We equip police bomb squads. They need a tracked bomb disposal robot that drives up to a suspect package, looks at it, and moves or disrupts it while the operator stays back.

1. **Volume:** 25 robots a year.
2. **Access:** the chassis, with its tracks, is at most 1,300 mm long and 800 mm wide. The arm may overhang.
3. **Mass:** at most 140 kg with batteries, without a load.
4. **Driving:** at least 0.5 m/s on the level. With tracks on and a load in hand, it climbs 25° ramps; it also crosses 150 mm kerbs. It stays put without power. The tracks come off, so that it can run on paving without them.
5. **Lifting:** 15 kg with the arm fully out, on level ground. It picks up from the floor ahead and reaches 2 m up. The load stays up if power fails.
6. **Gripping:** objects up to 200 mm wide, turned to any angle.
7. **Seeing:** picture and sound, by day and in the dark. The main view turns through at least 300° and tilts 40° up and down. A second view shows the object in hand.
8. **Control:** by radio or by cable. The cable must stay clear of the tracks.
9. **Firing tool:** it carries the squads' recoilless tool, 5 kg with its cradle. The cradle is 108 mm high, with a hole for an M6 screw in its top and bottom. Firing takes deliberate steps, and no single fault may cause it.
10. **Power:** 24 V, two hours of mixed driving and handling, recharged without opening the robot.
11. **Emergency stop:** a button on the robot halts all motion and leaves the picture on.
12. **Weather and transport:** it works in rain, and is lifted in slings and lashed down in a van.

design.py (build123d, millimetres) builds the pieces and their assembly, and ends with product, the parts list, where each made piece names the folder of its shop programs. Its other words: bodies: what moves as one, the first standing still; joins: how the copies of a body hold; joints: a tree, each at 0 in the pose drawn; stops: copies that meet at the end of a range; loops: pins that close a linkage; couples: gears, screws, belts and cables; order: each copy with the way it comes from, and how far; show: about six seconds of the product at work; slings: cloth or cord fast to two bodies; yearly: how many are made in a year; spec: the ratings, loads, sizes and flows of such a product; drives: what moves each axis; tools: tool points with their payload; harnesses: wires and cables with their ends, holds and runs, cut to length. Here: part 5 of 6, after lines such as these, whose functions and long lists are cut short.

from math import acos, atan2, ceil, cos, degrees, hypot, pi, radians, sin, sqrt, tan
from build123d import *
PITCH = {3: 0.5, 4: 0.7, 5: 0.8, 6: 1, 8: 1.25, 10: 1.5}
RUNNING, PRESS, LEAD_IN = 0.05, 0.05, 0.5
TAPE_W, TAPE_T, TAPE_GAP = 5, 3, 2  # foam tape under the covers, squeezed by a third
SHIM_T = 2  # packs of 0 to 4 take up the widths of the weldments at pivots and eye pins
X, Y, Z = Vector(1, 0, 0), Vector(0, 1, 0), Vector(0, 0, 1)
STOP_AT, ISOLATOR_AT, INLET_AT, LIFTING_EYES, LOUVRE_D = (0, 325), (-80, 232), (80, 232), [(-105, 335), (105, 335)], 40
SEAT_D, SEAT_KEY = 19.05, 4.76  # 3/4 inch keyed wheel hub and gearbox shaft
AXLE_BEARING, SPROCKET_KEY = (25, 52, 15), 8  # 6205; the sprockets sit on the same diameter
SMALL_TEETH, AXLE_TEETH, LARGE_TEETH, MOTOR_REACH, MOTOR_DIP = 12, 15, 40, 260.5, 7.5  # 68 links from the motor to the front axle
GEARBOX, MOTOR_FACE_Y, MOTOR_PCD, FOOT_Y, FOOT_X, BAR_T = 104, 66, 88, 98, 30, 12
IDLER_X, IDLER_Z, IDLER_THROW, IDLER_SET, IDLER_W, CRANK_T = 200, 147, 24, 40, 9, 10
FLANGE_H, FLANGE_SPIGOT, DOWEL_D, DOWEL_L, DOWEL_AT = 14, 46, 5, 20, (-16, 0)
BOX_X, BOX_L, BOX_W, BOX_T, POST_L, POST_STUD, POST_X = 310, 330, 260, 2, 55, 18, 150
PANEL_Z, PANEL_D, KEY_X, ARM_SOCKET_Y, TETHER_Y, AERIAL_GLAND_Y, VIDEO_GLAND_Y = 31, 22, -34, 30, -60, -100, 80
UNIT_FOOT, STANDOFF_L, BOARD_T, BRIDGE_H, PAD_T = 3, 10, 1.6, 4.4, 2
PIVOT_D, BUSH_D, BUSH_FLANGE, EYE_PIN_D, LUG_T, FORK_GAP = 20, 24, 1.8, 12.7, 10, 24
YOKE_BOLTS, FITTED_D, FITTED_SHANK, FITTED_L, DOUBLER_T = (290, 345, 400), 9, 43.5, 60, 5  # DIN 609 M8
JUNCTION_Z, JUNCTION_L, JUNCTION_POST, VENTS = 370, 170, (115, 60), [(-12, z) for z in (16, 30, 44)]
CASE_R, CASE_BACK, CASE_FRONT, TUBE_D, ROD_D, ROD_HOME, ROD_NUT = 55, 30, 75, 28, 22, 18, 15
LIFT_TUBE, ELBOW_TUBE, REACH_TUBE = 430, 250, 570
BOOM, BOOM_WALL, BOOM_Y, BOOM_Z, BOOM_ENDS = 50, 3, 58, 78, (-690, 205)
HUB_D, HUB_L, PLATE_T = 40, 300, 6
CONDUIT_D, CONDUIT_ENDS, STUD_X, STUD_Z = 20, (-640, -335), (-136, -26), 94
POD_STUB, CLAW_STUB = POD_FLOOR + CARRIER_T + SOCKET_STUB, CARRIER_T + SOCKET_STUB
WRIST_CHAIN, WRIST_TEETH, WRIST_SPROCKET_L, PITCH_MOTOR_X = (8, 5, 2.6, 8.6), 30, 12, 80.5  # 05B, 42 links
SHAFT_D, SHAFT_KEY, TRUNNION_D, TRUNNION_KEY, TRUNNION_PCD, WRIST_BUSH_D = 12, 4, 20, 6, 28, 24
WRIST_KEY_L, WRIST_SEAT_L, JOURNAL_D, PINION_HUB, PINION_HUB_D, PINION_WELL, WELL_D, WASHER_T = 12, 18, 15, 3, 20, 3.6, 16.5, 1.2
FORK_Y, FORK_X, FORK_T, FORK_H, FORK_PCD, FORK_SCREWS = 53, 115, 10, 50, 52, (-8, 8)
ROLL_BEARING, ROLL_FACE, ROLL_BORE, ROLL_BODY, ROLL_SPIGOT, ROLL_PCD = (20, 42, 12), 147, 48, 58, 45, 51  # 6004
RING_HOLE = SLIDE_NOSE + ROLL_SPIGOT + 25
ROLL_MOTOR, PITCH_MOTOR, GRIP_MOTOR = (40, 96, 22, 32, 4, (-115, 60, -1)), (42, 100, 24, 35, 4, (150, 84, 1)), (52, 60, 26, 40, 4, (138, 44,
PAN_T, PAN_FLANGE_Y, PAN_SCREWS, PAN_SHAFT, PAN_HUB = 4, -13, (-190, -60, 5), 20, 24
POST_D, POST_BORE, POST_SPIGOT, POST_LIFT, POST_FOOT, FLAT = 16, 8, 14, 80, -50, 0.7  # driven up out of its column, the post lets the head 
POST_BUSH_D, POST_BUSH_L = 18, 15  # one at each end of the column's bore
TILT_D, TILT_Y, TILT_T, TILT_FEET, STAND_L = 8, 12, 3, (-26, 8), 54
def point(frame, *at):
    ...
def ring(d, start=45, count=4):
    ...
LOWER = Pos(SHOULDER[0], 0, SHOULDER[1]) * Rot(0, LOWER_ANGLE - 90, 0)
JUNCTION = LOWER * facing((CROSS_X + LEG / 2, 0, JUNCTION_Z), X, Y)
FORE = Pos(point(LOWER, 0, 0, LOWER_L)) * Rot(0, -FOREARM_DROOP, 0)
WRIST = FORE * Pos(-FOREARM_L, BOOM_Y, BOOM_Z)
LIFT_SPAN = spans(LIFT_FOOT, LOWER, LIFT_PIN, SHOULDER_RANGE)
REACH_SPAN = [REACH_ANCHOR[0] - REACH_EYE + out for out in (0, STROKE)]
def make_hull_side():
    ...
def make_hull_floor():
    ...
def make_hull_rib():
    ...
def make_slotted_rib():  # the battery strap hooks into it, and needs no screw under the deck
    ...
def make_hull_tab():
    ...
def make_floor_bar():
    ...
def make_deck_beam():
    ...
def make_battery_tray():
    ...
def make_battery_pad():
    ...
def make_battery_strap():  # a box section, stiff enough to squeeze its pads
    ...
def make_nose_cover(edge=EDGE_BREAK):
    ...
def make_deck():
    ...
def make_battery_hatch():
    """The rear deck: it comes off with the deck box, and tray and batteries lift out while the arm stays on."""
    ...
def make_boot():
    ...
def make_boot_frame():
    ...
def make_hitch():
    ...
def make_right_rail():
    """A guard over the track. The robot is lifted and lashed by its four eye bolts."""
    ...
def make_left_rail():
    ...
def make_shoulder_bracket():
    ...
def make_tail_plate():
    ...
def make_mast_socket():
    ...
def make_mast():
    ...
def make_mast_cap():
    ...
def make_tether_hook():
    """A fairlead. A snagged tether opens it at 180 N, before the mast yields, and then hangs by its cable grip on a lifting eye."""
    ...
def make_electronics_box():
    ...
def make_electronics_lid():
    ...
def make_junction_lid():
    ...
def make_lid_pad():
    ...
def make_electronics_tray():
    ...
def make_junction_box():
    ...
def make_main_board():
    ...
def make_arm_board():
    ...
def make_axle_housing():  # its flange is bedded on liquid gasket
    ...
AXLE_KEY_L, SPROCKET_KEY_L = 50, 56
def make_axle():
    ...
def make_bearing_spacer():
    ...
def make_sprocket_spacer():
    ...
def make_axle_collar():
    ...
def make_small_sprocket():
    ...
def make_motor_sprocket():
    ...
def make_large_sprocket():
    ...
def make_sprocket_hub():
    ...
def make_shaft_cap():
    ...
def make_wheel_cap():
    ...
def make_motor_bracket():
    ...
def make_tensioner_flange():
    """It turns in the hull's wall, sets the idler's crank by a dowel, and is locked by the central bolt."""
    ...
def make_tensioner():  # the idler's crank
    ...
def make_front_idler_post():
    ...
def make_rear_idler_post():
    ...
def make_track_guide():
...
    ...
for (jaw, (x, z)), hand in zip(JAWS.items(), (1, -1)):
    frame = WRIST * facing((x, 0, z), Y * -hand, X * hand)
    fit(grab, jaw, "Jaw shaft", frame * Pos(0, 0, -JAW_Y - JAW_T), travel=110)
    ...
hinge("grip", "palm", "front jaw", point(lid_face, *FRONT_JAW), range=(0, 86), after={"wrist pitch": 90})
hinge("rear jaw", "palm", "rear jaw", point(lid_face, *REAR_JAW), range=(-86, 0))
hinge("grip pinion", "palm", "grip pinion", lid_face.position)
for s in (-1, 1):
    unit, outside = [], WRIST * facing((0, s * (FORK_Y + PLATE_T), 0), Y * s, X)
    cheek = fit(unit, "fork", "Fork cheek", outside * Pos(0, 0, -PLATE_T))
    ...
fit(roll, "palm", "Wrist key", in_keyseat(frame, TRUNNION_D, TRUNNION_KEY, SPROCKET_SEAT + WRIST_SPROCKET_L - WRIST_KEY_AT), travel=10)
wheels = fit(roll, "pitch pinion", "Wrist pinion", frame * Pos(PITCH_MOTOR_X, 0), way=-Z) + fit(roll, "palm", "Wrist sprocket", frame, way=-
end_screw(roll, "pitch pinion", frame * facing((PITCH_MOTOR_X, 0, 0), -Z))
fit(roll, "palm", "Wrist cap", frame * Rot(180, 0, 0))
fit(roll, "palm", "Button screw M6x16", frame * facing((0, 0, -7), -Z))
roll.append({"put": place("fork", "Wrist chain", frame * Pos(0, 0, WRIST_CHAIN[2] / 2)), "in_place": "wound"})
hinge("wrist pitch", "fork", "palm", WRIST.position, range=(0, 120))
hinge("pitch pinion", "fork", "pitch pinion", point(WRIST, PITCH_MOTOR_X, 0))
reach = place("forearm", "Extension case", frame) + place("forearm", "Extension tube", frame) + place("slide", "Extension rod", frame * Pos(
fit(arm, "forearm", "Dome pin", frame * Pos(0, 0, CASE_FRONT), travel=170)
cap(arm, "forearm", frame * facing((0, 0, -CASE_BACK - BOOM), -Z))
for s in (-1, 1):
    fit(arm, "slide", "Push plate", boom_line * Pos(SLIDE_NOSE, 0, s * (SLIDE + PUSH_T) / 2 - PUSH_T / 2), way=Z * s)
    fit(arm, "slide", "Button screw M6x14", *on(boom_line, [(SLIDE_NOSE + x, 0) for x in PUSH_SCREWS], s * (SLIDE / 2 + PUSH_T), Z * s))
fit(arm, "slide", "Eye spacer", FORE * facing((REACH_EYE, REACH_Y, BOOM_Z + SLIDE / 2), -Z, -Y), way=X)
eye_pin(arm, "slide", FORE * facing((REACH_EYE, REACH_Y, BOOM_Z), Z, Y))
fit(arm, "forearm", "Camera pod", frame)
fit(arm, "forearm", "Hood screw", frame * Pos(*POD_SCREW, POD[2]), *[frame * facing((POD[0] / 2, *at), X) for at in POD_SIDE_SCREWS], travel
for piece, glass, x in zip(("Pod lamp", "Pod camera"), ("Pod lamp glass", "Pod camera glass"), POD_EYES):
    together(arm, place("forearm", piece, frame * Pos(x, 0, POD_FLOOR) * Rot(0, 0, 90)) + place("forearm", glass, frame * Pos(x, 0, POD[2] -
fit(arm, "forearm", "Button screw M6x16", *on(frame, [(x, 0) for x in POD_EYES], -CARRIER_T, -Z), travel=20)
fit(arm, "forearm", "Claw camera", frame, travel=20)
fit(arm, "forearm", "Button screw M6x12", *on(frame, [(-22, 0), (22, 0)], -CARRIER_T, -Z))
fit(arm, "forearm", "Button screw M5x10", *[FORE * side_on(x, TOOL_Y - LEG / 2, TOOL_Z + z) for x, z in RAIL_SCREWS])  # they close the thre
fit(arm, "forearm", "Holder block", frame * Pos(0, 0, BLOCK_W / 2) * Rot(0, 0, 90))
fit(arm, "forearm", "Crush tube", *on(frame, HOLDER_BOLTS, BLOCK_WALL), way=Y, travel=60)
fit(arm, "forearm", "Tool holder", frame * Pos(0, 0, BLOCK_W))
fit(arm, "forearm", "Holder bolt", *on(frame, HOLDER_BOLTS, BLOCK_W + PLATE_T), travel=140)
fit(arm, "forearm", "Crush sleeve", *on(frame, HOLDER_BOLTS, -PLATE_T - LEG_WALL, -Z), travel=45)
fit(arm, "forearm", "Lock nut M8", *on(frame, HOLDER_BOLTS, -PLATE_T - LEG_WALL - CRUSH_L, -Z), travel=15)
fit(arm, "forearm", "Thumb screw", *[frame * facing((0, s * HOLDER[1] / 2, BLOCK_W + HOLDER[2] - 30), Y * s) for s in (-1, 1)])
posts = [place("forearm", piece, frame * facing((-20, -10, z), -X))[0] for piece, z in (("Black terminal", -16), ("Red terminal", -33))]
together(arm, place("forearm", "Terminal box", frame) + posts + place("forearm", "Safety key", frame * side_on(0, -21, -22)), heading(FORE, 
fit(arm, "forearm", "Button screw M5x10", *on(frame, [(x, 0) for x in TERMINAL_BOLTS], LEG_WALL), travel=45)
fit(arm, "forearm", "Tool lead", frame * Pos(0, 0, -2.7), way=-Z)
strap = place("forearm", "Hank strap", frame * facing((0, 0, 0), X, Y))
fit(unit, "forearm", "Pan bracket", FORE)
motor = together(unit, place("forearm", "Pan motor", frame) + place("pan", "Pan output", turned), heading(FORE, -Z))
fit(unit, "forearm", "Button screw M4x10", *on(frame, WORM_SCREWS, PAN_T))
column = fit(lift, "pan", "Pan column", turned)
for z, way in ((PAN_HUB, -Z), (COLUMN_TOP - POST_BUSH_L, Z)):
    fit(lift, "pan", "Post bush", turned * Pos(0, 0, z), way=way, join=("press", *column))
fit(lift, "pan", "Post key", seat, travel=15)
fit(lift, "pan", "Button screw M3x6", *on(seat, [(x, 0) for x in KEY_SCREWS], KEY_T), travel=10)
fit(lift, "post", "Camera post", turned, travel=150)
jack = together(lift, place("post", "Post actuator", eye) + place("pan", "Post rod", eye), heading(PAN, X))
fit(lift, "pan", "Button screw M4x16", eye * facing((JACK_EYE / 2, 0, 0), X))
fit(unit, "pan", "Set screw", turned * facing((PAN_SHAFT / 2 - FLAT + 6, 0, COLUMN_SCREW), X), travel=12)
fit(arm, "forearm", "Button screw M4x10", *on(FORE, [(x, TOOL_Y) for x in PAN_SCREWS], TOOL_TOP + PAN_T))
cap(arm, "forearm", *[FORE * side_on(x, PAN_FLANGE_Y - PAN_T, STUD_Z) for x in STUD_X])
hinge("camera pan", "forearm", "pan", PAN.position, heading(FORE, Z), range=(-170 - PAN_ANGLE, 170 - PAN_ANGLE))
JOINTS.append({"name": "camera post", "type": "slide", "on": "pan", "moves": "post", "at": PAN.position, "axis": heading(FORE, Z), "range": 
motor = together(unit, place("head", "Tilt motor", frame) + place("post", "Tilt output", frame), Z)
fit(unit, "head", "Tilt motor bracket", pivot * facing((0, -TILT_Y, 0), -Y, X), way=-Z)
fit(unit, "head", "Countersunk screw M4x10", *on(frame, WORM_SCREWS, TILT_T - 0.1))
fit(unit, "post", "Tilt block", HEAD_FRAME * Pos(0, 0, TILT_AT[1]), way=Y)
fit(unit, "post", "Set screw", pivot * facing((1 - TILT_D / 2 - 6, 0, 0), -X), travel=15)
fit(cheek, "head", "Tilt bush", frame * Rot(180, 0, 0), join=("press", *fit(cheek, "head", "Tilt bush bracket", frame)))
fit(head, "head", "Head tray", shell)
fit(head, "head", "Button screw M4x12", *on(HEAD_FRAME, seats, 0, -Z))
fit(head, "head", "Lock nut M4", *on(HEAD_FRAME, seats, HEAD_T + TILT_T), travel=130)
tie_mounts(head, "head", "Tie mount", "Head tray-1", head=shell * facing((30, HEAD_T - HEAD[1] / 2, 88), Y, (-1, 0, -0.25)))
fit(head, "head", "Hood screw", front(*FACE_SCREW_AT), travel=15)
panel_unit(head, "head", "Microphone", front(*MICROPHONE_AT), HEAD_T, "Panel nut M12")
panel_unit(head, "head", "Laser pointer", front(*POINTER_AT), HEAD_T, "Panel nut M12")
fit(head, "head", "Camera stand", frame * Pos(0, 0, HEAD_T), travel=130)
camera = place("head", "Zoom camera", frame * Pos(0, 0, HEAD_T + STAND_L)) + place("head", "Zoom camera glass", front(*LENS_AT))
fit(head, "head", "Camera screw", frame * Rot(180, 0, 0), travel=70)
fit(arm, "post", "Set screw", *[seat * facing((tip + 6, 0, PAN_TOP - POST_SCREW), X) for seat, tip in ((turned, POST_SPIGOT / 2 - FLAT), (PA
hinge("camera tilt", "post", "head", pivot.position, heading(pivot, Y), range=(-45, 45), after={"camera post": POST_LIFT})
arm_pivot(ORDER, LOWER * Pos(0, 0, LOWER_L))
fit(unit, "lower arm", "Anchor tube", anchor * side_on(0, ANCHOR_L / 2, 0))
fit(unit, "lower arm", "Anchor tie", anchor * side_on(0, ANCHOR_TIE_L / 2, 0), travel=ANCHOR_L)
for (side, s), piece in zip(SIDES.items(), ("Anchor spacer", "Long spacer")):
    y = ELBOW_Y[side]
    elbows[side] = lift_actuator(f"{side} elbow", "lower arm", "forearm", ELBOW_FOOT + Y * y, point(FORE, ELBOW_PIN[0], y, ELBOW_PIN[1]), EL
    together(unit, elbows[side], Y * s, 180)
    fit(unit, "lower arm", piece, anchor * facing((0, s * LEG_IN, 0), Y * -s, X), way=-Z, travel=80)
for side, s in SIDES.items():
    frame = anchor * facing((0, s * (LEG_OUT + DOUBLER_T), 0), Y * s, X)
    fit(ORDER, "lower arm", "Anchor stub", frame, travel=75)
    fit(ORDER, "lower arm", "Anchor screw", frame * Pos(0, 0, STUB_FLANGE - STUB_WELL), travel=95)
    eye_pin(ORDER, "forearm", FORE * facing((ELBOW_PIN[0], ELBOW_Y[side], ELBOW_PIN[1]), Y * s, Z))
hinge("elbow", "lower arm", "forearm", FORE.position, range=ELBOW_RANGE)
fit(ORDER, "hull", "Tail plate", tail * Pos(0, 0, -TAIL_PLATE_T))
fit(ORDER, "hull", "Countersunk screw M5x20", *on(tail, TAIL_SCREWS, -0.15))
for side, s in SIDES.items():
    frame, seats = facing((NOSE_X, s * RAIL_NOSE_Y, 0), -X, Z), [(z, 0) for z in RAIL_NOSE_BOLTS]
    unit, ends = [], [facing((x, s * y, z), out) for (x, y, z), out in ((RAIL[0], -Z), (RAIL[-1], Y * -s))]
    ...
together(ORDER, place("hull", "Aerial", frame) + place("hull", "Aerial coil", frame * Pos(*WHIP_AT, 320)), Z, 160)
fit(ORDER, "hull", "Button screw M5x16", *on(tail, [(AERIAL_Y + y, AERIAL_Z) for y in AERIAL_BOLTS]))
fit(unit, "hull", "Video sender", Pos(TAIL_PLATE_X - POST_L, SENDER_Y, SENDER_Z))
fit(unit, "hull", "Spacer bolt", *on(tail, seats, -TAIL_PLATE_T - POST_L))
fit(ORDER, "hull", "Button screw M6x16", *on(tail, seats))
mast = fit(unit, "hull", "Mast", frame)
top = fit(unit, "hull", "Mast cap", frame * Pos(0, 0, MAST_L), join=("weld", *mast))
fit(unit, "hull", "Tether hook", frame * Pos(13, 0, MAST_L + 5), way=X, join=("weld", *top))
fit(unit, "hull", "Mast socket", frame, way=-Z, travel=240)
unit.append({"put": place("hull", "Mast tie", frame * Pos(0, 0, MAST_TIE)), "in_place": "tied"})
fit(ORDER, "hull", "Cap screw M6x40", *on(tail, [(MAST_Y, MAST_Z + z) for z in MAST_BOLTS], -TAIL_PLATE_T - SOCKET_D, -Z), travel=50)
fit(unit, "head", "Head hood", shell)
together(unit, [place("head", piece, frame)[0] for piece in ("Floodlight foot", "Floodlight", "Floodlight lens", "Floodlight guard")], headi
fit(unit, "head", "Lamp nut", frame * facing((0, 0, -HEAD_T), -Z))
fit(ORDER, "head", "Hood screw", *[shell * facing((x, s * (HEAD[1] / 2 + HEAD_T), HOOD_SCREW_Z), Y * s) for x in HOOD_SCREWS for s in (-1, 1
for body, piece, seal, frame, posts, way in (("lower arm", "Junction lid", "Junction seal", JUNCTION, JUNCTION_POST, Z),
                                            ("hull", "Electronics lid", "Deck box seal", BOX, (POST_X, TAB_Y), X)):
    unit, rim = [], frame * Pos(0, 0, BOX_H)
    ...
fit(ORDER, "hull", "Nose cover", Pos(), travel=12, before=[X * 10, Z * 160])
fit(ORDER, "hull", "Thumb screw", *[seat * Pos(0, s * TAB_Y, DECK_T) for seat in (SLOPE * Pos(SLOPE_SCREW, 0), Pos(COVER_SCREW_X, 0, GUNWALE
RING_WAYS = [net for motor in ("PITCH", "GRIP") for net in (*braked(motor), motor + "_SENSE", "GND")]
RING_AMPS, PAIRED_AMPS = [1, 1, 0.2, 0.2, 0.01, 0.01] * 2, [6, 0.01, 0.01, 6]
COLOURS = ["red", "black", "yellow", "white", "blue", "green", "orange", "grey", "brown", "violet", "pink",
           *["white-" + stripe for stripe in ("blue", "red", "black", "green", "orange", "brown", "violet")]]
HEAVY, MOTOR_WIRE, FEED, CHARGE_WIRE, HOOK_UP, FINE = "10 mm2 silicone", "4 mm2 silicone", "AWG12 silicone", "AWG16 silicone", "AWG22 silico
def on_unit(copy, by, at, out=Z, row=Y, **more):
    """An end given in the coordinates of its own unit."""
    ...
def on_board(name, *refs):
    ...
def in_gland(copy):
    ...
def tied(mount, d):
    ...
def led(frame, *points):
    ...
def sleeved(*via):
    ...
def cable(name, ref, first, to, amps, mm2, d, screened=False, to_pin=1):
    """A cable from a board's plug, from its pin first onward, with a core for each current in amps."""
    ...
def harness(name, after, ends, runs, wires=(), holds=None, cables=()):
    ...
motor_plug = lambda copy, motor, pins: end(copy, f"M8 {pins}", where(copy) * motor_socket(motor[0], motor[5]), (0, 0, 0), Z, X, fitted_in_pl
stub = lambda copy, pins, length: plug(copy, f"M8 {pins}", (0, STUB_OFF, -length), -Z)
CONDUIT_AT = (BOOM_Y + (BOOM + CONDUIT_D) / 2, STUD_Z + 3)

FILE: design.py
harness("Right loom", "Anchor screw-2",
        {**on_board("Arm board", "J5", "J6"), "camera": stub("Claw camera-1", 4, CLAW_STUB), "roll": motor_plug("Roll motor-1", ROLL_MOTOR, 4),
         "ring": on_unit("Slip ring-1", "lead", (0, 0, 52), pitch=0.8)},
        [*[[ref, length, point(JUNCTION, x, y, 40), "gland"] for ref, length, x, y in (("J5", 84, 84, 42), ("J6", 98, 82, 28))],
         sleeved("gland", 380, *led(LOWER, (118, 102, 600), (85, 110, 700)), "hub", 305, *led(FORE, (-90, 110, 5), (-175, 100, 78)), "boom"),
         ["boom", 665, *led(FORE, *[(x, *CONDUIT_AT) for x in CONDUIT_ENDS[::-1]], (-668, 104, 75), (-620, 110, 48), (-540, 104, 32), (-518, 80, 29)), "camera"],
         sleeved("boom", 62, "drop", 820, *led(FORE, (-315, 98, -100), (-355, 105, -195), (-425, 110, -120), (-515, 112, -15), (-650, 104, 42)), "slide"),
         ["slide", 180, *led(FORE, (-762, 84, 92), (-745, 58, 112), (-718, 28, 114), (-718, 0, 112)), "roll"],
         ["slide", 145, *led(FORE, (-762, 90, 82), (-740, 94, 92), (RING_HOLE - 4, 86, 82), (RING_HOLE, 68, BOOM_Z)), "ring"]],
        cables=[cable("Arm board", *each) for each in (("J5", 1, "roll", [1.3, 1.3, 0.2, 0.2], 0.25, 2.9), ("J5", 5, "ring", RING_AMPS, 0.14, 4.2),
                                                       ("J6", 1, "camera", [0.2] * 4, 0.25, 3.2, True))],
        holds={"gland": in_gland(glands["right loom"]), "hub": tied("right_hub", 8), "boom": tied("boom", 8), "drop": tied("drop", 7), "slide": tied("slide", 7)})
harness("Wrist", "Wrist chain-1",
        {"ring": on_unit("Slip ring rotor-1", "lead", (0, 0, 0), -Z, pitch=0.4), "pitch": motor_plug("Pitch motor-1", PITCH_MOTOR, 6), "grip": motor_plug("Grip motor-1", GRIP_MOTOR, 6)},
        [["ring", 110, *led(WRIST, (FORK_X + 2, 0, 0), (108, -7, 13)), "motor"], sleeved("motor", 65, *led(WRIST, (70, -20, 32), (57, -14, 17)), "pitch"),
         sleeved("motor", 155, *led(WRIST, (50, -8, 50), (0, 8, 50)), "palm", 48, *led(WRIST, (-37, 15, -8), (-31, 16, -20)), "grip")],
        [[net, f"ring.{k + 1}", f"{('pitch', 'grip')[k // 6]}.{k % 6 + 1}", f"{FINE} {COLOURS[k]}", amps] for k, (net, amps) in enumerate(zip(RING_WAYS, RING_AMPS))],
        {"motor": tied("motor", 4.2), "palm": tied("palm", 3.2)})

def copies(piece, shape):
    return [at * shape for at in PLACES[piece]]


if __name__ == "__main__":
    assembly = Compound(children=[
        *copies("Hull floor", make_hull_floor()),  # Hull floor
        *copies("Hull side", make_hull_side()),  # Hull side
        *copies("Hull rib", make_hull_rib()),  # Hull rib
        *copies("Slotted rib", make_slotted_rib()),  # Slotted rib
        *copies("Battery tray", make_battery_tray()),  # Battery tray
        *copies("Nose cover", make_nose_cover()),  # Nose cover
        *copies("Deck", make_deck()),  # Deck
        *copies("Battery hatch", make_battery_hatch()),  # Battery hatch
        *copies("Hitch", make_hitch()),  # Hitch
        *copies("Boot frame", make_boot_frame()),  # Boot frame
        *copies("Electronics box", make_electronics_box()),  # Electronics box
        *copies("Electronics lid", make_electronics_lid()),  # Electronics lid
        *copies("Floor bar", make_floor_bar()),  # Floor bar
        *copies("Deck beam", make_deck_beam()),  # Deck beam
        *copies("Hull tab", make_hull_tab()),  # Hull tab
        *copies("Shoulder bracket", make_shoulder_bracket()),  # Shoulder bracket
        *copies("Tensioner flange", make_tensioner_flange()),  # Tensioner flange
        *copies("Axle housing", make_axle_housing()),  # Axle housing
        *copies("Shoulder sleeve", make_shoulder_sleeve()),  # Shoulder sleeve
        *copies("Tail plate", make_tail_plate()),  # Tail plate
        *copies("Junction box", make_junction_box()),  # Junction box
        *copies("Junction lid", make_junction_lid()),  # Junction lid
        *copies("Head tray", make_head_tray()),  # Head tray
        *copies("Head hood", make_head_hood()),  # Head hood
        *copies("Battery strap", make_battery_strap()),  # Battery strap
        *copies("Electronics tray", make_electronics_tray()),  # Electronics tray
        *copies("Tilt motor bracket", make_tilt_motor_bracket()),  # Tilt motor bracket
        *copies("Tilt bush bracket", make_tilt_bush_bracket()),  # Tilt bush bracket
        *copies("Short spacer", make_short_spacer()),  # Short spacer
        *copies("Long spacer", make_long_spacer()),  # Long spacer
        *copies("Anchor spacer", make_anchor_spacer()),  # Anchor spacer
        *copies("Anchor tie", make_anchor_tie()),  # Anchor tie
        *copies("Tilt block", make_tilt_block()),  # Tilt block
        *copies("Camera stand", make_camera_stand()),  # Camera stand
        *copies("Crush sleeve", make_crush_sleeve()),  # Crush sleeve
        *copies("Crush tube", make_crush_tube()),  # Crush tube
        *copies("Eye spacer", make_eye_spacer()),  # Eye spacer
        *copies("Motor bracket", make_motor_bracket()),  # Motor bracket
        *copies("Pan bracket", make_pan_bracket()),  # Pan bracket
        *copies("Tool holder", make_tool_holder()),  # Tool holder
        *copies("Crossmember", make_crossmember()),  # Crossmember
        *copies("Shoulder lug", make_shoulder_lug()),  # Shoulder lug
        *copies("Arm cheek", make_arm_cheek()),  # Arm cheek
        *copies("Leg", make_leg()),  # Leg
        *copies("Leg doubler", make_leg_doubler()),  # Leg doubler
        *copies("Leg eye", make_leg_eye()),  # Leg eye
        *copies("Boom", make_boom()),  # Boom
        *copies("Elbow plate", make_elbow_plate()),  # Elbow plate
        *copies("Elbow hub", make_elbow_hub()),  # Elbow hub
        *copies("Forearm tie", make_forearm_tie()),  # Forearm tie
        *copies("Tool rail", make_tool_rail()),  # Tool rail
        *copies("Rail plate", make_rail_plate()),  # Rail plate
        *copies("Elbow lug", make_elbow_lug()),  # Elbow lug
        *copies("Conduit", make_conduit()),  # Conduit
        *copies("Boom stud", make_boom_stud()),  # Boom stud
        *copies("Camera carrier", make_camera_carrier()),  # Camera carrier
        *copies("Holder block", make_holder_block()),  # Holder block
        *copies("Slide tube", make_slide_tube()),  # Slide tube
        *copies("Roll housing", make_roll_housing()),  # Roll housing
        *copies("Roll plate", make_roll_plate()),  # Roll plate
        *copies("Fork base", make_fork_base()),  # Fork base
        *copies("Fork cheek", make_fork_cheek()),  # Fork cheek
        *copies("Gear case", make_gear_case()),  # Gear case
        *copies("Palm plate", make_palm_plate()),  # Palm plate
        *copies("Drive palm plate", make_drive_palm_plate()),  # Drive palm plate
        *copies("Palm tie", make_palm_tie()),  # Palm tie
        *copies("Jaw bar", make_jaw_bar()),  # Jaw bar
        *copies("Short jaw bar", make_short_jaw_bar()),  # Short jaw bar
        *copies("Pan column", make_pan_column()),  # Pan column
        *copies("Axle", make_axle()),  # Axle
        *copies("Large sprocket", make_large_sprocket()),  # Large sprocket
        *copies("Sprocket hub", make_sprocket_hub()),  # Sprocket hub
        *copies("Pinion", make_pinion()),  # Pinion
        *copies("Jaw gear", make_jaw_gear()),  # Jaw gear
        *copies("Roll gear", make_roll_gear()),  # Roll gear
        *copies("Eye pin", make_eye_pin()),  # Eye pin
        *copies("Pivot pin", make_pivot_pin()),  # Pivot pin
        *copies("Anchor pin", make_anchor_pin()),  # Anchor pin
        *copies("Anchor tube", make_anchor_tube()),  # Anchor tube
        *copies("Anchor stub", make_anchor_stub()),  # Anchor stub
        *copies("Wheel cap", make_wheel_cap()),  # Wheel cap
        *copies("Small sprocket", make_small_sprocket()),  # Small sprocket
        *copies("Motor sprocket", make_motor_sprocket()),  # Motor sprocket
        *copies("Sprocket spacer", make_sprocket_spacer()),  # Sprocket spacer
        *copies("Bearing spacer", make_bearing_spacer()),  # Bearing spacer
        *copies("Axle collar", make_axle_collar()),  # Axle collar
        *copies("Front idler post", make_front_idler_post()),  # Front idler post
        *copies("Rear idler post", make_rear_idler_post()),  # Rear idler post
        *copies("Jaw shaft", make_jaw_shaft()),  # Jaw shaft
        *copies("Jaw plate", make_jaw_plate()),  # Jaw plate
        *copies("Push plate", make_push_plate()),  # Push plate
        *copies("Wrist sprocket", make_wrist_sprocket()),  # Wrist sprocket
        *copies("Wrist pinion", make_wrist_pinion()),  # Wrist pinion
        *copies("Roll spindle", make_roll_spindle()),  # Roll spindle
        *copies("Idle trunnion", make_idle_trunnion()),  # Idle trunnion
        *copies("Drive trunnion", make_drive_trunnion()),  # Drive trunnion
        *copies("Shaft cap", make_shaft_cap()),  # Shaft cap
        *copies("Dome pin", make_dome_pin()),  # Dome pin
        *copies("Camera post", make_camera_post()),  # Camera post
        *copies("Wrist cap", make_wrist_cap()),  # Wrist cap
        *copies("Track guide", make_track_guide()),  # Track guide
        *copies("Rivet strip", make_rivet_strip()),  # Rivet strip
        *copies("Left rail", make_left_rail()),  # Left rail
        *copies("Right rail", make_right_rail()),  # Right rail
        *copies("Mast", make_mast()),  # Mast
        *copies("Mast cap", make_mast_cap()),  # Mast cap
        *copies("Mast socket", make_mast_socket()),  # Mast socket
        *copies("Tether hook", make_tether_hook()),  # Tether hook
        *copies("Pivot bush", make_pivot_bush()),  # Pivot bush
        *copies("Wrist bush", make_wrist_bush()),  # Wrist bush
        *copies("Tilt bush", make_tilt_bush()),  # Tilt bush
        *copies("Post key", make_post_key()),  # Post key
        *copies("Jaw sleeve", make_jaw_sleeve()),  # Jaw sleeve
        *copies("Jaw tip", make_jaw_tip()),  # Jaw tip
        *copies("Jaw facing", make_jaw_facing()),  # Jaw facing
        *copies("Slide pad", make_slide_pad()),  # Slide pad
        *copies("Tensioner", make_tensioner()),  # Tensioner
        *copies("Track belt", make_track_belt()),  # Track belt
        *copies("Boot", make_boot()),  # Boot
        *copies("Lid pad", make_lid_pad()),  # Lid pad
        *copies("Camera pod", make_camera_pod()),  # Camera pod
        *copies("Main board", make_main_board()),  # Main board
        *copies("Arm board", make_arm_board()),  # Arm board
        *copies("Battery pad", make_battery_pad()),  # Battery pad
        *copies("Button screw M3x6", make_screw("ISO7380", 3, 6)),  # Button screw M3x6
        *copies("Button screw M4x10", make_screw("ISO7380", 4, 10)),  # Button screw M4x10
        *copies("Button screw M4x12", make_screw("ISO7380", 4, 12)),  # Button screw M4x12
        *copies("Button screw M4x16", make_screw("ISO7380", 4, 16)),  # Button screw M4x16
        *copies("Button screw M4x25", make_screw("ISO7380", 4, 25)),  # Button screw M4x25
        *copies("Button screw M4x8", make_screw("ISO7380", 4, 8)),  # Button screw M4x8
        *copies("Button screw M5x10", make_screw("ISO7380", 5, 10)),  # Button screw M5x10
        *copies("Button screw M5x16", make_screw("ISO7380", 5, 16)),  # Button screw M5x16
        *copies("Button screw M5x35", make_screw("ISO7380", 5, 35)),  # Button screw M5x35
        *copies("Button screw M6x12", make_screw("ISO7380", 6, 12)),  # Button screw M6x12
        *copies("Button screw M6x14", make_screw("ISO7380", 6, 14)),  # Button screw M6x14
        *copies("Button screw M6x16", make_screw("ISO7380", 6, 16)),  # Button screw M6x16
        *copies("Button screw M6x30", make_screw("ISO7380", 6, 30)),  # Button screw M6x30
        *copies("Button screw M8x20", make_screw("ISO7380", 8, 20)),  # Button screw M8x20
        *copies("Button screw M8x25", make_screw("ISO7380", 8, 25)),  # Button screw M8x25
        *copies("Cap screw M5x20", make_screw("ISO4762", 5, 20)),  # Cap screw M5x20
        *copies("Cap screw M6x18", make_screw("ISO4762", 6, 18)),  # Cap screw M6x18
        *copies("Cap screw M6x40", make_screw("ISO4762", 6, 40)),  # Cap screw M6x40
        *copies("Cap screw M8x16", make_screw("ISO4762", 8, 16)),  # Cap screw M8x16
        *copies("Countersunk screw M3x10", make_screw("ISO10642", 3, 10)),  # Countersunk screw M3x10
        *copies("Countersunk screw M4x10", make_screw("ISO10642", 4, 10)),  # Countersunk screw M4x10
        *copies("Countersunk screw M4x12", make_screw("ISO10642", 4, 12)),  # Countersunk screw M4x12
        *copies("Countersunk screw M4x30", make_screw("ISO10642", 4, 30)),  # Countersunk screw M4x30
        *copies("Countersunk screw M5x20", make_screw("ISO10642", 5, 20)),  # Countersunk screw M5x20
        *copies("Wheel bolt", make_screw("ISO4017", 8, 20)),  # Wheel bolt
        *copies("Tensioner bolt", make_screw("ISO4017", 10, 30)),  # Tensioner bolt
        *copies("Front idler bolt", make_screw("ISO4017", 10, 25)),  # Front idler bolt
        *copies("Rear idler bolt", make_screw("ISO4017", 10, 50)),  # Rear idler bolt
        *copies("Dowel", make_round((0, 0), (DOWEL_D / 2, 0, 0.4), (DOWEL_D / 2, DOWEL_L, 0.4), (0, DOWEL_L))),  # Dowel
        *copies("Holder bolt", make_screw("ISO4017", 8, 130)),  # Holder bolt
        *copies("Anchor screw", make_screw("ISO4762", 8, 80)),  # Anchor screw
        *copies("Fitted bolt", make_fitted_bolt()),  # Fitted bolt
        *copies("Set screw", make_screw("ISO4026", 5, 6)),  # Set screw
        *copies("Hood screw", make_screw("TAPPING", 3.9, 9.5)),  # Hood screw
        *copies("Lock nut M4", make_nut(4, *LOCK_NUTS[4])),  # Lock nut M4
        *copies("Lock nut M5", make_nut(5, *LOCK_NUTS[5])),  # Lock nut M5
        *copies("Lock nut M6", make_nut(6, *LOCK_NUTS[6])),  # Lock nut M6
        *copies("Lock nut M8", make_nut(8, *LOCK_NUTS[8])),  # Lock nut M8
        *copies("Lock nut M10", make_nut(10, *LOCK_NUTS[10])),  # Lock nut M10
        *copies("Lamp nut", make_nut(10, 16, 5)),  # Lamp nut
        *copies("Panel nut M12", make_nut(12, 15, 4)),  # Panel nut M12
        *copies("Panel nut M22", make_nut(PANEL_D, 26, 4)),  # Panel nut M22
        *copies("Spindle nut", make_ring(20, 32, 6)),  # Spindle nut
        *copies("Jaw washer", make_ring(5.3, 15, 1.2)),  # Jaw washer
        *copies("Shaft washer", make_ring(4.3, 15, WASHER_T)),  # Shaft washer
        *copies("Sealing washer", make_ring(6.4, 14, TAPE_GAP)),  # Sealing washer
        *copies("Pivot shim", make_ring(PIVOT_D + 0.1, 28, SHIM_T)),  # Pivot shim
        *copies("Pin shim", make_ring(13, 19, SHIM_T)),  # Pin shim
        *copies("Post bush", make_ring(POST_D, POST_BUSH_D + 0.04, POST_BUSH_L)),  # Post bush
        *copies("Standoff", make_ring(3, 4.2, STANDOFF_L)),  # Standoff

        *copies("Pin clip", make_pin_clip(10, 20, 1.2)),  # Pin clip
        *copies("Lacing clip", make_pin_clip(4, 9, 0.7)),  # Lacing clip
        *copies("Lacing pin", make_lacing_pin()),  # Lacing pin
        *copies("Track lacing", make_track_lacing()),  # Track lacing
        *copies("Track rivet", make_track_rivet()),  # Track rivet
        *copies("Axle key", make_key(SEAT_KEY, SEAT_KEY, AXLE_KEY_L)),  # Axle key
        *copies("Sprocket key", make_key(SPROCKET_KEY, 7, SPROCKET_KEY_L)),  # Sprocket key
        *copies("Wrist key", make_key(TRUNNION_KEY, TRUNNION_KEY, WRIST_KEY_L)),  # Wrist key
        *copies("Roll key", make_round_key(TRUNNION_KEY, WRIST_SEAT_L)),  # Roll key
        *copies("Thumb screw", make_thumb_screw()),  # Thumb screw
        *copies("Camera screw", make_screw("ISO7380", 6.35, 63.5)),  # Camera screw
        *copies("Spacer bolt", make_spacer_bolt()),  # Spacer bolt
        *copies("Small gland", make_gland(16, 9)),  # Small gland
        *copies("Loom gland", make_gland(20, 12)),  # Loom gland
        *copies("Panel nut M16", make_nut(16, 19, 4)),  # Panel nut M16
        *copies("Panel nut M20", make_nut(20, 23, 4)),  # Panel nut M20
        *copies("Panel nut M40", make_nut(LOUVRE_D, 46, 5)),  # Panel nut M40
        *copies("Lead gland", make_gland(12, 5.3)),  # Lead gland
        *copies("Tie mount", make_tie_mount()),  # Tie mount
        *copies("Hub saddle", make_tie_mount(HUB_D)),  # Hub saddle
        *copies("Tube saddle", make_tie_mount(TUBE_D)),  # Tube saddle
        *copies("Motor saddle", make_tie_mount(PITCH_MOTOR[0])),  # Motor saddle
        *copies("Palm saddle", make_tie_mount(GRIP_MOTOR[0])),  # Palm saddle
        *copies("Large gland", make_gland(PANEL_D, 13.2)),  # Large gland
        *copies("Axle bearing outer ring", make_ring(33.8, *AXLE_BEARING[1:])),  # Axle bearing outer ring
        *copies("Axle bearing inner ring", make_ring(AXLE_BEARING[0], 33.6, AXLE_BEARING[2])),  # Axle bearing inner ring
        *copies("Roll bearing outer ring", make_ring(27.2, *ROLL_BEARING[1:])),  # Roll bearing outer ring
        *copies("Roll bearing inner ring", make_ring(ROLL_BEARING[0], 27, ROLL_BEARING[2])),  # Roll bearing inner ring
        *copies("Axle seal", make_ring(30, AXLE_BEARING[1], 7)),  # Axle seal
        *copies("Rim", make_rim()),  # Rim
        *copies("Tyre", make_tyre()),  # Tyre
        *copies("Valve", make_valve()),  # Valve
        *copies("Idler", make_idler()),  # Idler
        *copies("Idler inner ring", make_ring(10, 15, IDLER_W)),  # Idler inner ring
        *copies("Axle chain", make_axle_chain()),  # Axle chain
        *copies("Motor chain", make_motor_chain()),  # Motor chain
        *copies("Wrist chain", make_chain(WRIST_CHAIN, (0, 0, WRIST_TEETH), (PITCH_MOTOR_X, 0, SMALL_TEETH))),  # Wrist chain
        *copies("Drive motor", make_drive_motor()),  # Drive motor
        *copies("Drive motor shaft", make_keyed_shaft(*DRIVE_SHAFT)),  # Drive motor shaft
        *copies("Shoulder actuator", make_actuator(LIFT_TUBE, LIFT_SPAN)),  # Shoulder actuator
        *copies("Shoulder rod", make_actuator_rod(LIFT_TUBE, LIFT_SPAN)),  # Shoulder rod
        *copies("Elbow actuator", make_elbow_actuator()),  # Elbow actuator
        *copies("Elbow stage", make_elbow_stage()),  # Elbow stage
        *copies("Elbow rod", make_elbow_rod()),  # Elbow rod
        *copies("Extension case", make_actuator()),  # Extension case
        *copies("Extension tube", make_extension_tube()),  # Extension tube
        *copies("Extension rod", make_actuator_rod(REACH_TUBE, REACH_SPAN)),  # Extension rod
        *copies("Roll motor", make_gearmotor(*ROLL_MOTOR)),  # Roll motor
        *copies("Roll motor shaft", make_keyed_shaft(*ROLL_SHAFT)),  # Roll motor shaft
        *copies("Pitch motor", make_gearmotor(*PITCH_MOTOR)),  # Pitch motor
        *copies("Pitch motor shaft", make_keyed_shaft(*PITCH_SHAFT)),  # Pitch motor shaft
        *copies("Grip motor", make_gearmotor(*GRIP_MOTOR)),  # Grip motor
        *copies("Grip motor shaft", make_keyed_shaft(*GRIP_SHAFT)),  # Grip motor shaft
        *copies("Pan motor", make_worm_motor(PAN_SHAFT)),  # Pan motor
        *copies("Pan output", make_pan_output()),  # Pan output
        *copies("Post actuator", make_post_actuator()),  # Post actuator
        *copies("Post rod", make_post_rod()),  # Post rod
        *copies("Tilt motor", make_worm_motor(TILT_D)),  # Tilt motor
        *copies("Tilt output", make_tilt_output()),  # Tilt output
        *copies("Slip ring", make_round((4, 0), (6.2, 0), (6.2, 52), (0, 52), (0, 20), (4, 20))),  # Slip ring
        *copies("Slip ring rotor", make_round((0, 0), (3.95, 0), (3.95, 37.9), (0, 37.9))),  # Slip ring rotor
        *copies("Battery", make_battery()),  # Battery
        *copies("Terminal boot", make_terminal_boot()),  # Terminal boot
        *copies("Drive controller", make_tray_unit("Drive controller")),  # Drive controller
        *copies("Contactor", make_tray_unit("Contactor")),  # Contactor
        *copies("Main fuse", make_tray_unit("Main fuse")),  # Main fuse
        *copies("Radio", make_tray_unit("Radio")),  # Radio
        *copies("Key switch", make_key_switch()),  # Key switch
        *copies("Stop button", make_stop_button()),  # Stop button
        *copies("Socket", make_socket()),  # Socket
        *copies("Tether socket", make_socket()),  # Tether socket
        *copies("Isolator", make_isolator()),  # Isolator
        *copies("Louvre", make_louvre()),  # Louvre
        *copies("Lifting eye", make_lifting_eye()),  # Lifting eye
        *copies("Lid catch", make_lid_catch()),  # Lid catch
        *copies("Arm plug", make_arm_plug()),  # Arm plug
        *copies("Dust cap", make_round((0, 0), (11.5, 0), (11.5, -9), (14, -9), (14, 3, 1), (0, 3))),  # Dust cap
        *copies("Aerial", make_aerial()),  # Aerial
        *copies("Aerial coil", make_ring(2.5, 7, 165)),  # Aerial coil
        *copies("Video sender", make_video_sender()),  # Video sender
        *copies("Pod camera", make_pod_unit(27)),  # Pod camera
        *copies("Pod camera glass", make_glass(36)),  # Pod camera glass
        *copies("Pod lamp", make_pod_unit(24.5)),  # Pod lamp
        *copies("Pod lamp glass", make_glass(36)),  # Pod lamp glass
        *copies("Claw camera", make_claw_camera()),  # Claw camera
        *copies("Zoom camera", make_zoom_camera()),  # Zoom camera
        *copies("Zoom camera glass", make_glass(43)),  # Zoom camera glass
        *copies("Microphone", make_panel_unit(16, 3, 16, 12)),  # Microphone
        *copies("Laser pointer", make_panel_unit(16, 26, 16, 12)),  # Laser pointer
        *copies("Floodlight", make_floodlight()),  # Floodlight
        *copies("Floodlight lens", make_floodlight_lens()),  # Floodlight lens
        *copies("Floodlight guard", make_floodlight_guard()),  # Floodlight guard
        *copies("Floodlight foot", make_floodlight_foot()),  # Floodlight foot
        *copies("Boot ring", make_round((16, -7), (17, -7), (17, 1), (15, 2), (15, 9), (14, 9), (14, 0), (16, 0))),  # Boot ring
        *copies("Tool lead", make_tool_lead()),  # Tool lead
        *copies("Terminal box", make_terminal_box()),  # Terminal box
        *copies("Red terminal", make_round((0, 0), (5, 0), (5, 13, 1), (0, 13))),  # Red terminal
        *copies("Black terminal", make_round((0, 0), (5, 0), (5, 13, 1), (0, 13))),  # Black terminal
        *copies("Safety key", make_safety_key()),  # Safety key
        *copies("Hank strap", make_hank_strap()),  # Hank strap
        *copies("Leg tie", make_leg_tie()),  # Leg tie
        *copies("Mast tie", make_mast_tie()),  # Mast tie
        *copies("Large cable bush", make_cable_bush(16, 4)),  # Large cable bush
        *copies("Vent plug", make_round((0, -4), (3.02, -4, LEAD_IN), (3.02, 0), (4.5, 0), (4.5, 1.5, LEAD_IN), (0, 1.5))),  # Vent plug
        *copies("Rail plug", make_rail_plug()),  # Rail plug
        *copies("Deck seal", make_deck_seal()),  # Deck seal
        *copies("Nose seal", make_nose_seal()),  # Nose seal
        *copies("Deck box seal", make_lid_seal(BOX_L, BOX_W)),  # Deck box seal
        *copies("Well seal", make_well_seal()),  # Well seal
        *copies("Junction seal", make_lid_seal(BOX_W, JUNCTION_L)),  # Junction seal
    ])

SHEET, BAR, STEEL, ALLOY, STRUCTURAL = "aluminium 5052-H32", "aluminium 6061-T6", "steel C45", "alloy steel 42CrMo4", "structural steel S355"
STAINLESS, TURNED, BRONZE, ACETAL = "stainless steel 304", "stainless steel 303", "phosphor bronze", "acetal (POM)"
GREY, WHITE, BLACK, ANODISED = "#b9bcc4 paint", "#eeeef0 paint", "#15191c paint", "#1a1e22"
BARE, BRIGHT, BLACKENED, DARK_GLASS = "aluminium", "stainless steel", "blackened steel", "#0d1a1e plastic"
WHEEL = "pneumatic wheel 14 x 5.00-6 with 3/4 inch keyed hub"
DRIVE_GEARMOTOR = "right-angle geared motor 24 V 400 W 25:1, 108 rpm, 28 N m, with spring-applied brake"
SHOULDER_ACTUATOR = "ball screw actuator 24 V 6 A, 2.2 kN, 17 mm/s, stroke 257, with load brake, potentiometer and end switches"
ELBOW_ACTUATOR = "two-stage telescopic ball screw actuator 24 V 6 A, 3 kN, 17 mm/s, stroke 216, with load brake, potentiometer and end switches"
EXTENSION_ACTUATOR = "ball screw actuator 24 V 2.5 A, 0.9 kN, 28 mm/s, stroke 300, with load brake, potentiometer and end switches"
POST_ACTUATOR = "self-locking lead screw actuator 16 mm 24 V 0.3 A, 100 N, 10 mm/s, stroke 80, with potentiometer and end switches"
ROLL_GEARMOTOR = "planetary geared motor 40 mm 24 V 30 W 212:1, 10.5 N m, IP67, with brake and M8 socket"
PITCH_GEARMOTOR = "planetary geared motor 42 mm 24 V 20 W 400:1, 13 N m, IP67, with brake, 3-turn potentiometer and M8 socket"
GRIP_GEARMOTOR = "flat cycloidal geared motor 52 mm 24 V 20 W 500:1, 16 N m, peak 31 N m, IP67, with brake, potentiometer and M8 socket"
PAN_GEARMOTOR = "self-locking worm geared motor 24 V 5 W, 3 N m, hollow shaft, with 3-turn potentiometer and end switches"
TILT_GEARMOTOR = "self-locking worm geared motor 24 V 5 W, 5 N m, with potentiometer and end switches"
SLIP_RING, AERIAL = "capsule slip ring 12 x 2 A", "loaded whip aerial with matching box"
POD_CAMERA, POD_LAMP = "bullet camera 12 V 1.5 W", "spot lamp 24 V 5 W"
ZOOM_CAMERA, FLOODLIGHT = "colour zoom camera 12 V 4 W", "LED floodlight 24 V 10 W"
FOAM_TAPE = "self-adhesive EPDM foam sealing tape 5 x 3"
TERMINAL_BOX = "tool terminal box 24 V 2 A with two binding posts, which its safety key shorts"
BELTING = "cleated rubber belting EP 250/2, 135 x 2680, with hinged steel fastener"
IDLER = "idler sprocket 08B-1, 15 teeth, with sealed ball bearing, bore 10"


def made(folder, material, finish):
    return {"folder": folder, "material": material, "finish": finish}


def bought(name, finish, grams, *threads, **more):
    return {"bought": name, "finish": finish, "grams": grams, "threads": threads, **more}


def standard(name):
    return {"bought": name, "finish": BRIGHT}


def tap(d, pitch, start, end):
    return {"male": False, "d": d, "pitch": pitch, "from": start, "to": end}


def stud(d, pitch, length):
    return {"male": True, "d": d, "pitch": pitch, "from": (0, 0, 0), "to": (0, 0, -length)}


def face_taps(d, points, depth):
    return [tap(d, PITCH[d], (*p, 0), (*p, depth)) for p in points]


def end_tap(shaft):
    seat, length, screw, depth = shaft[4:]
    tip = seat + length - 0.3
    return tap(screw, PITCH[screw], (0, 0, tip), (0, 0, tip - depth))


def outward(body="hull"):
    """The joints, from the hull to the tips."""
    return [each for joint in JOINTS if joint["on"] == body for each in (joint, *outward(joint["moves"]))]


SOCKET_THREADS = stud(PANEL_D, 1.5, 10), {**stud(23, 1, -4), "from": (0, 0, 13.5)}

product = {
    "name": "Six-wheel bomb disposal robot with removable tracks",
    "yearly": 25,
    "pieces": {
        "Hull floor": made("hull_floor", SHEET, GREY),
        "Hull side": made("hull_side", BAR, GREY),
        "Hull rib": made("hull_rib", SHEET, GREY),
        "Slotted rib": made("slotted_rib", SHEET, GREY),
        "Battery tray": made("battery_tray", SHEET, GREY),
        "Nose cover": made("nose_cover", SHEET, GREY),
        "Deck": made("deck", SHEET, GREY),
        "Battery hatch": made("battery_hatch", SHEET, GREY),
        "Hitch": made("hitch", SHEET, GREY),
        "Boot frame": made("boot_frame", SHEET, GREY),
        "Electronics box": made("electronics_box", SHEET, GREY),
        "Electronics lid": made("electronics_lid", SHEET, GREY),
        "Floor bar": made("floor_bar", BAR, GREY),
        "Deck beam": made("deck_beam", BAR, GREY),
        "Hull tab": made("hull_tab", BAR, GREY),
        "Shoulder bracket": made("shoulder_bracket", BAR, GREY),
        "Tensioner flange": made("tensioner_flange", BAR, GREY),
        "Axle housing": made("axle_housing", BAR, GREY),
        "Shoulder sleeve": made("shoulder_sleeve", BAR, GREY),
        "Tail plate": made("tail_plate", BAR, GREY),
        "Junction box": made("junction_box", SHEET, WHITE),
        "Junction lid": made("junction_lid", SHEET, WHITE),
        "Head tray": made("head_tray", SHEET, WHITE),
        "Head hood": made("head_hood", SHEET, WHITE),
        "Battery strap": made("battery_strap", BAR, BARE),
        "Electronics tray": made("electronics_tray", SHEET, BARE),
        "Tilt motor bracket": made("tilt_motor_bracket", SHEET, BARE),
        "Tilt bush bracket": made("tilt_bush_bracket", SHEET, BARE),
        "Short spacer": made("short_spacer", BAR, BARE),
        "Long spacer": made("long_spacer", BAR, BARE),
        "Anchor spacer": made("anchor_spacer", BAR, BARE),
        "Anchor tie": made("anchor_tie", BAR, BARE),
        "Tilt block": made("tilt_block", BAR, BARE),
        "Camera stand": made("camera_stand", BAR, BARE),
        "Crush sleeve": made("crush_sleeve", BAR, BARE),
        "Crush tube": made("crush_tube", BAR, BARE),
        "Eye spacer": made("eye_spacer", BAR, BARE),
        "Motor bracket": made("motor_bracket", STRUCTURAL, "zinc steel"),
        "Pan bracket": made("pan_bracket", SHEET, BLACK),
        "Tool holder": made("tool_holder", SHEET, BLACK),
        "Crossmember": made("crossmember", BAR, BLACK),
        "Shoulder lug": made("shoulder_lug", BAR, BLACK),
        "Arm cheek": made("arm_cheek", BAR, BLACK),
        "Leg": made("leg", BAR, BLACK),
        "Leg doubler": made("leg_doubler", BAR, BLACK),
        "Leg eye": made("leg_eye", BAR, BLACK),
        "Boom": made("boom", BAR, BLACK),
        "Elbow plate": made("elbow_plate", BAR, BLACK),
        "Elbow hub": made("elbow_hub", BAR, BLACK),
        "Forearm tie": made("forearm_tie", BAR, BLACK),
        "Tool rail": made("tool_rail", BAR, BLACK),
        "Rail plate": made("rail_plate", BAR, BLACK),
        "Elbow lug": made("elbow_lug", BAR, BLACK),
        "Conduit": made("conduit", BAR, BLACK),
        "Boom stud": made("boom_stud", BAR, BLACK),
        "Camera carrier": made("camera_carrier", BAR, BLACK),
        "Holder block": made("holder_block", BAR, BLACK),
        "Slide tube": made("slide_tube", BAR, ANODISED),
        "Roll housing": made("roll_housing", BAR, ANODISED),
        "Roll plate": made("roll_plate", BAR, ANODISED),
        "Fork base": made("fork_base", BAR, ANODISED),
        "Fork cheek": made("fork_cheek", BAR, ANODISED),
        "Gear case": made("gear_case", BAR, ANODISED),
        "Palm plate": made("palm_plate", BAR, ANODISED),
        "Drive palm plate": made("drive_palm_plate", BAR, ANODISED),
        "Palm tie": made("palm_tie", BAR, ANODISED),
        "Jaw bar": made("jaw_bar", BAR, ANODISED),
        "Short jaw bar": made("short_jaw_bar", BAR, ANODISED),
        "Pan column": made("pan_column", BAR, ANODISED),
        "Axle": made("axle", ALLOY, BLACKENED),
        "Large sprocket": made("large_sprocket", STRUCTURAL, BLACKENED),
        "Sprocket hub": made("sprocket_hub", STRUCTURAL, BLACKENED),
        "Pinion": made("pinion", ALLOY, BLACKENED),
        "Jaw gear": made("jaw_gear", ALLOY, BLACKENED),
        "Roll gear": made("roll_gear", ALLOY, BLACKENED),
        "Eye pin": made("eye_pin", ALLOY, "zinc steel"),
        "Pivot pin": made("pivot_pin", ALLOY, "zinc steel"),
        "Anchor pin": made("anchor_pin", ALLOY, "zinc steel"),
        "Anchor tube": made("anchor_tube", ALLOY, "zinc steel"),
        "Anchor stub": made("anchor_stub", ALLOY, BLACKENED),
        "Wheel cap": made("wheel_cap", STEEL, BLACKENED),
        "Small sprocket": made("small_sprocket", STEEL, BLACKENED),
        "Motor sprocket": made("motor_sprocket", ALLOY, BLACKENED),
        "Sprocket spacer": made("sprocket_spacer", BAR, BARE),
        "Bearing spacer": made("bearing_spacer", BAR, BARE),
        "Axle collar": made("axle_collar", BAR, BARE),
        "Front idler post": made("front_idler_post", STEEL, BLACKENED),
        "Rear idler post": made("rear_idler_post", STEEL, BLACKENED),
        "Jaw shaft": made("jaw_shaft", ALLOY, BLACKENED),
        "Jaw plate": made("jaw_plate", STEEL, BLACKENED),
        "Push plate": made("push_plate", STEEL, BLACKENED),
        "Wrist sprocket": made("wrist_sprocket", STEEL, BLACKENED),
        "Wrist pinion": made("wrist_pinion", STEEL, BLACKENED),
        "Roll spindle": made("roll_spindle", STEEL, BLACKENED),
        "Idle trunnion": made("idle_trunnion", STEEL, BLACKENED),
        "Drive trunnion": made("drive_trunnion", STEEL, BLACKENED),
        "Shaft cap": made("shaft_cap", TURNED, BRIGHT),
        "Dome pin": made("dome_pin", TURNED, BRIGHT),
        "Camera post": made("camera_post", TURNED, BRIGHT),
        "Wrist cap": made("wrist_cap", TURNED, BRIGHT),
        "Track guide": made("track_guide", "stainless spring steel 301", BRIGHT),
        "Rivet strip": made("rivet_strip", "stainless spring steel 301", BLACK),
        "Left rail": made("left_rail", STAINLESS, BRIGHT),
        "Right rail": made("right_rail", STAINLESS, BRIGHT),
        "Mast": made("mast", STAINLESS, BRIGHT),
        "Mast cap": made("mast_cap", STAINLESS, BRIGHT),
        "Mast socket": made("mast_socket", STAINLESS, BRIGHT),
        "Tether hook": made("tether_hook", STAINLESS, BRIGHT),
        "Pivot bush": made("pivot_bush", BRONZE, "bronze"),
        "Wrist bush": made("wrist_bush", BRONZE, "bronze"),
        "Tilt bush": made("tilt_bush", BRONZE, "bronze"),
        "Post key": made("post_key", BRONZE, "bronze"),
        "Jaw sleeve": made("jaw_sleeve", BRONZE, "bronze"),
        "Jaw tip": made("jaw_tip", ACETAL, "white plastic"),
        "Jaw facing": made("jaw_facing", "rubber NBR", "white rubber"),
        "Slide pad": made("slide_pad", ACETAL, "white plastic"),
        "Tensioner": made("tensioner", STRUCTURAL, BLACKENED),
        "Track belt": bought(BELTING, "#38393c rubber", 5230, material="rubber NR"),
        "Boot": made("boot", "rubber CR", "#8a5430 rubber"),
        "Lid pad": made("lid_pad", "rubber", "black rubber"),
        "Camera pod": made("camera_pod", "PA12", "black plastic"),
        "Main board": made("main_board", "FR4", "green"),
        "Arm board": made("arm_board", "FR4", "green"),
        "Battery pad": made("battery_pad", "foam", "black rubber"),
        "Button screw M3x6": standard("ISO7380 M3x6"),
        "Button screw M4x10": standard("ISO7380 M4x10"),
        "Button screw M4x12": standard("ISO7380 M4x12"),
        "Button screw M4x16": standard("ISO7380 M4x16"),
        "Button screw M4x25": standard("ISO7380 M4x25"),
        "Button screw M4x8": standard("ISO7380 M4x8"),
        "Button screw M5x10": standard("ISO7380 M5x10"),
        "Button screw M5x16": standard("ISO7380 M5x16"),
        "Button screw M5x35": standard("ISO7380 M5x35"),
        "Button screw M6x12": standard("ISO7380 M6x12"),
        "Button screw M6x14": standard("ISO7380 M6x14"),
        "Button screw M6x16": standard("ISO7380 M6x16"),
        "Button screw M6x30": standard("ISO7380 M6x30"),
        "Button screw M8x20": standard("ISO7380 M8x20"),
        "Button screw M8x25": standard("ISO7380 M8x25"),
        "Cap screw M5x20": standard("ISO4762 M5x20"),
        "Cap screw M6x18": standard("ISO4762 M6x18"),
        "Cap screw M6x40": standard("ISO4762 M6x40"),
        "Cap screw M8x16": standard("ISO4762 M8x16"),
        "Countersunk screw M3x10": standard("ISO10642 M3x10"),
        "Countersunk screw M4x10": standard("ISO10642 M4x10"),
        "Countersunk screw M4x12": standard("ISO10642 M4x12"),
        "Countersunk screw M4x30": standard("ISO10642 M4x30"),
        "Countersunk screw M5x20": standard("ISO10642 M5x20"),
        "Wheel bolt": standard("ISO4017 M8x20"),
        "Tensioner bolt": standard("ISO4017 M10x30"),
        "Front idler bolt": standard("ISO4017 M10x25"),
        "Rear idler bolt": standard("ISO4017 M10x50"),
        "Dowel": {"bought": "ISO2338 5x20"},
        "Holder bolt": standard("ISO4017 M8x130"),
        "Anchor screw": {"bought": "ISO4762 M8x80", "finish": BLACKENED},
        "Fitted bolt": bought("hexagon fitted bolt DIN 609 M8x60, 8.8", BLACKENED, 34, {**stud(8, 1.25, FITTED_L), "from": (0, 0, -FITTED_SHANK)}),
        "Set screw": standard("ISO4026 M5x6"),
        "Hood screw": standard("TAPPING 3.9x9.5"),
        "Lock nut M4": standard("ISO10511 M4"),
        "Lock nut M5": standard("ISO7040 M5"),
        "Lock nut M6": standard("ISO7040 M6"),
        "Lock nut M8": standard("ISO7040 M8"),
        "Lock nut M10": standard("ISO7040 M10"),
        "Lamp nut": {"bought": "ISO4035 M10"},
        "Panel nut M12": bought("gland lock nut M12x1.5", "nickel", 3, tap(12, 1.5, (0, 0, 0), (0, 0, 4))),
        "Panel nut M22": bought("panel lock nut M22x1.5", "nickel", 7, tap(PANEL_D, 1.5, (0, 0, 0), (0, 0, 4))),
        "Spindle nut": bought("bearing lock nut KM4 M20x1", "steel", 19, tap(20, 1, (0, 0, 0), (0, 0, 6))),
        "Jaw washer": bought("large washer ISO 7093, 5.3 x 15 x 1.2", "steel", 1.5),
        "Shaft washer": bought("large washer 4.3 x 15 x 1.2", "steel", 1.5),
        "Sealing washer": bought("soft aluminium sealing washer 6.4 x 14 x 2", BARE, 0.7),
        "Pivot shim": bought("pack of shim rings DIN 988 20 x 28, made up to leave 0.2 of play", "steel", 4.7),
        "Pin shim": bought("pack of shim rings DIN 988 13 x 19, made up to leave 0.2 of play", "steel", 2.4),
        "Post bush": bought("PTFE-lined wrapped bronze bush ISO 3547, 16 x 18 x 15", "bronze", 6.5),
        "Standoff": {"bought": "STANDOFF M3x10"},
        "Pin clip": {"bought": "DIN6799 10"},
        "Lacing clip": {"bought": "DIN6799 4"},
        "Lacing pin": bought("hinge pin 5 x 135 for a belt fastener", BRIGHT, 21),
        "Track lacing": bought(BELTING, "zinc steel", 75),
        "Track rivet": {"bought": "RIVET 5x10"},
        "Axle key": bought("parallel key of 3/16 inch square 4140 key steel, 50 mm long", "steel", 9),
        "Sprocket key": bought("parallel key DIN 6885 B 8x7x56", "steel", 25),
        "Wrist key": bought("parallel key DIN 6885 B 6x6x12", "steel", 3.4),
        "Roll key": bought("parallel key DIN 6885 A 6x6x18", "steel", 4.7),
        "Thumb screw": bought("knurled thumb screw M6x14", BRIGHT, 18, stud(6, 1, 14)),
        "Camera screw": bought("tripod screw 1/4-20 x 2 1/2 inch", "steel", 17, stud(6.35, 1.27, 63.5)),
        "Spacer bolt": bought("hexagon spacer bolt M6x55, male and female", "zinc steel", 38, stud(6, 1, POST_STUD), tap(6, 1, (0, 0, POST_L), (0, 0, POST_L - 14))),
        "Small gland": bought("cable gland M16x1.5 with a sealing insert for three cables", "nickel", 18, stud(16, 1.5, 8)),
        "Loom gland": bought("cable gland M20x1.5 with a sealing insert for six cables", "nickel", 28, stud(20, 1.5, 8)),
        "Panel nut M16": bought("gland lock nut M16x1.5", "nickel", 4, tap(16, 1.5, (0, 0, 0), (0, 0, 4))),
        "Panel nut M20": bought("gland lock nut M20x1.5", "nickel", 6, tap(20, 1.5, (0, 0, 0), (0, 0, 4))),
        "Panel nut M40": bought("gland lock nut M40x1.5", "nickel", 22, tap(LOUVRE_D, 1.5, (0, 0, 0), (0, 0, 5))),
        "Lead gland": bought("cable gland M12x1.5, clamps 2 to 5.5", "nickel", 12, stud(12, 1.5, 8)),
        "Tie mount": bought("bonded cable tie mount 14 x 12", "black plastic", 0.5),
        "Hub saddle": bought("bonded cable tie saddle for a 40 mm tube", "black plastic", 0.6),
        "Tube saddle": bought("bonded cable tie saddle for a 28 mm tube", "black plastic", 0.6),
        "Motor saddle": bought("bonded cable tie saddle for a 42 mm tube", "black plastic", 0.6),
        "Palm saddle": bought("bonded cable tie saddle for a 52 mm tube", "black plastic", 0.6),
        "Large gland": bought("cable gland M22x1.5, clamps 9 to 14", "nickel", 35, stud(PANEL_D, 1.5, 8)),
        "Axle bearing outer ring": {"bought": "BEARING 6205"},
        "Axle bearing inner ring": {"bought": "BEARING 6205"},
        "Roll bearing outer ring": {"bought": "BEARING 6004"},
        "Roll bearing inner ring": {"bought": "BEARING 6004"},
        "Axle seal": bought("radial shaft seal 30x52x7 NBR", "black rubber", 16, material="rubber NBR"),
        "Rim": bought(WHEEL, WHITE, 1200, material="mild steel S235"),
        "Tyre": bought(WHEEL, "black rubber", 1800, material="rubber NR"),
        "Valve": bought(WHEEL, "black rubber", 8, material="rubber"),
        "Idler": bought(IDLER, "zinc steel", 125),
        "Idler inner ring": bought(IDLER, "steel", 8),
        "Axle chain": bought("roller chain 08B-1, 76 links", BLACKENED, 670),
        "Motor chain": bought("roller chain 08B-1, 68 links", BLACKENED, 600),
        "Wrist chain": bought("roller chain 05B-1, 42 links", "steel", 60),
        "Drive motor": bought(DRIVE_GEARMOTOR, "dark grey paint", 5600, *face_taps(8, ring(MOTOR_PCD), -16)),
        "Drive motor shaft": bought(DRIVE_GEARMOTOR, "steel", 250, end_tap(DRIVE_SHAFT)),
        "Shoulder actuator": bought(SHOULDER_ACTUATOR, "steel", 2500),
        "Shoulder rod": bought(SHOULDER_ACTUATOR, BRIGHT, 550),
        "Elbow actuator": bought(ELBOW_ACTUATOR, "nickel", 2200),
        "Elbow stage": bought(ELBOW_ACTUATOR, BRIGHT, 200),
        "Elbow rod": bought(ELBOW_ACTUATOR, BRIGHT, 350),
        "Extension case": bought(EXTENSION_ACTUATOR, "nickel", 1300),
        "Extension tube": bought(EXTENSION_ACTUATOR, BLACK, 550),
        "Extension rod": bought(EXTENSION_ACTUATOR, BLACKENED, 350),
        "Roll motor": bought(ROLL_GEARMOTOR, BLACK, 480, *face_taps(ROLL_MOTOR[4], ring(ROLL_MOTOR[3]), -9)),
        "Roll motor shaft": bought(ROLL_GEARMOTOR, "steel", 40, end_tap(ROLL_SHAFT)),
        "Pitch motor": bought(PITCH_GEARMOTOR, BLACK, 680, *face_taps(PITCH_MOTOR[4], ring(PITCH_MOTOR[3]), -9)),
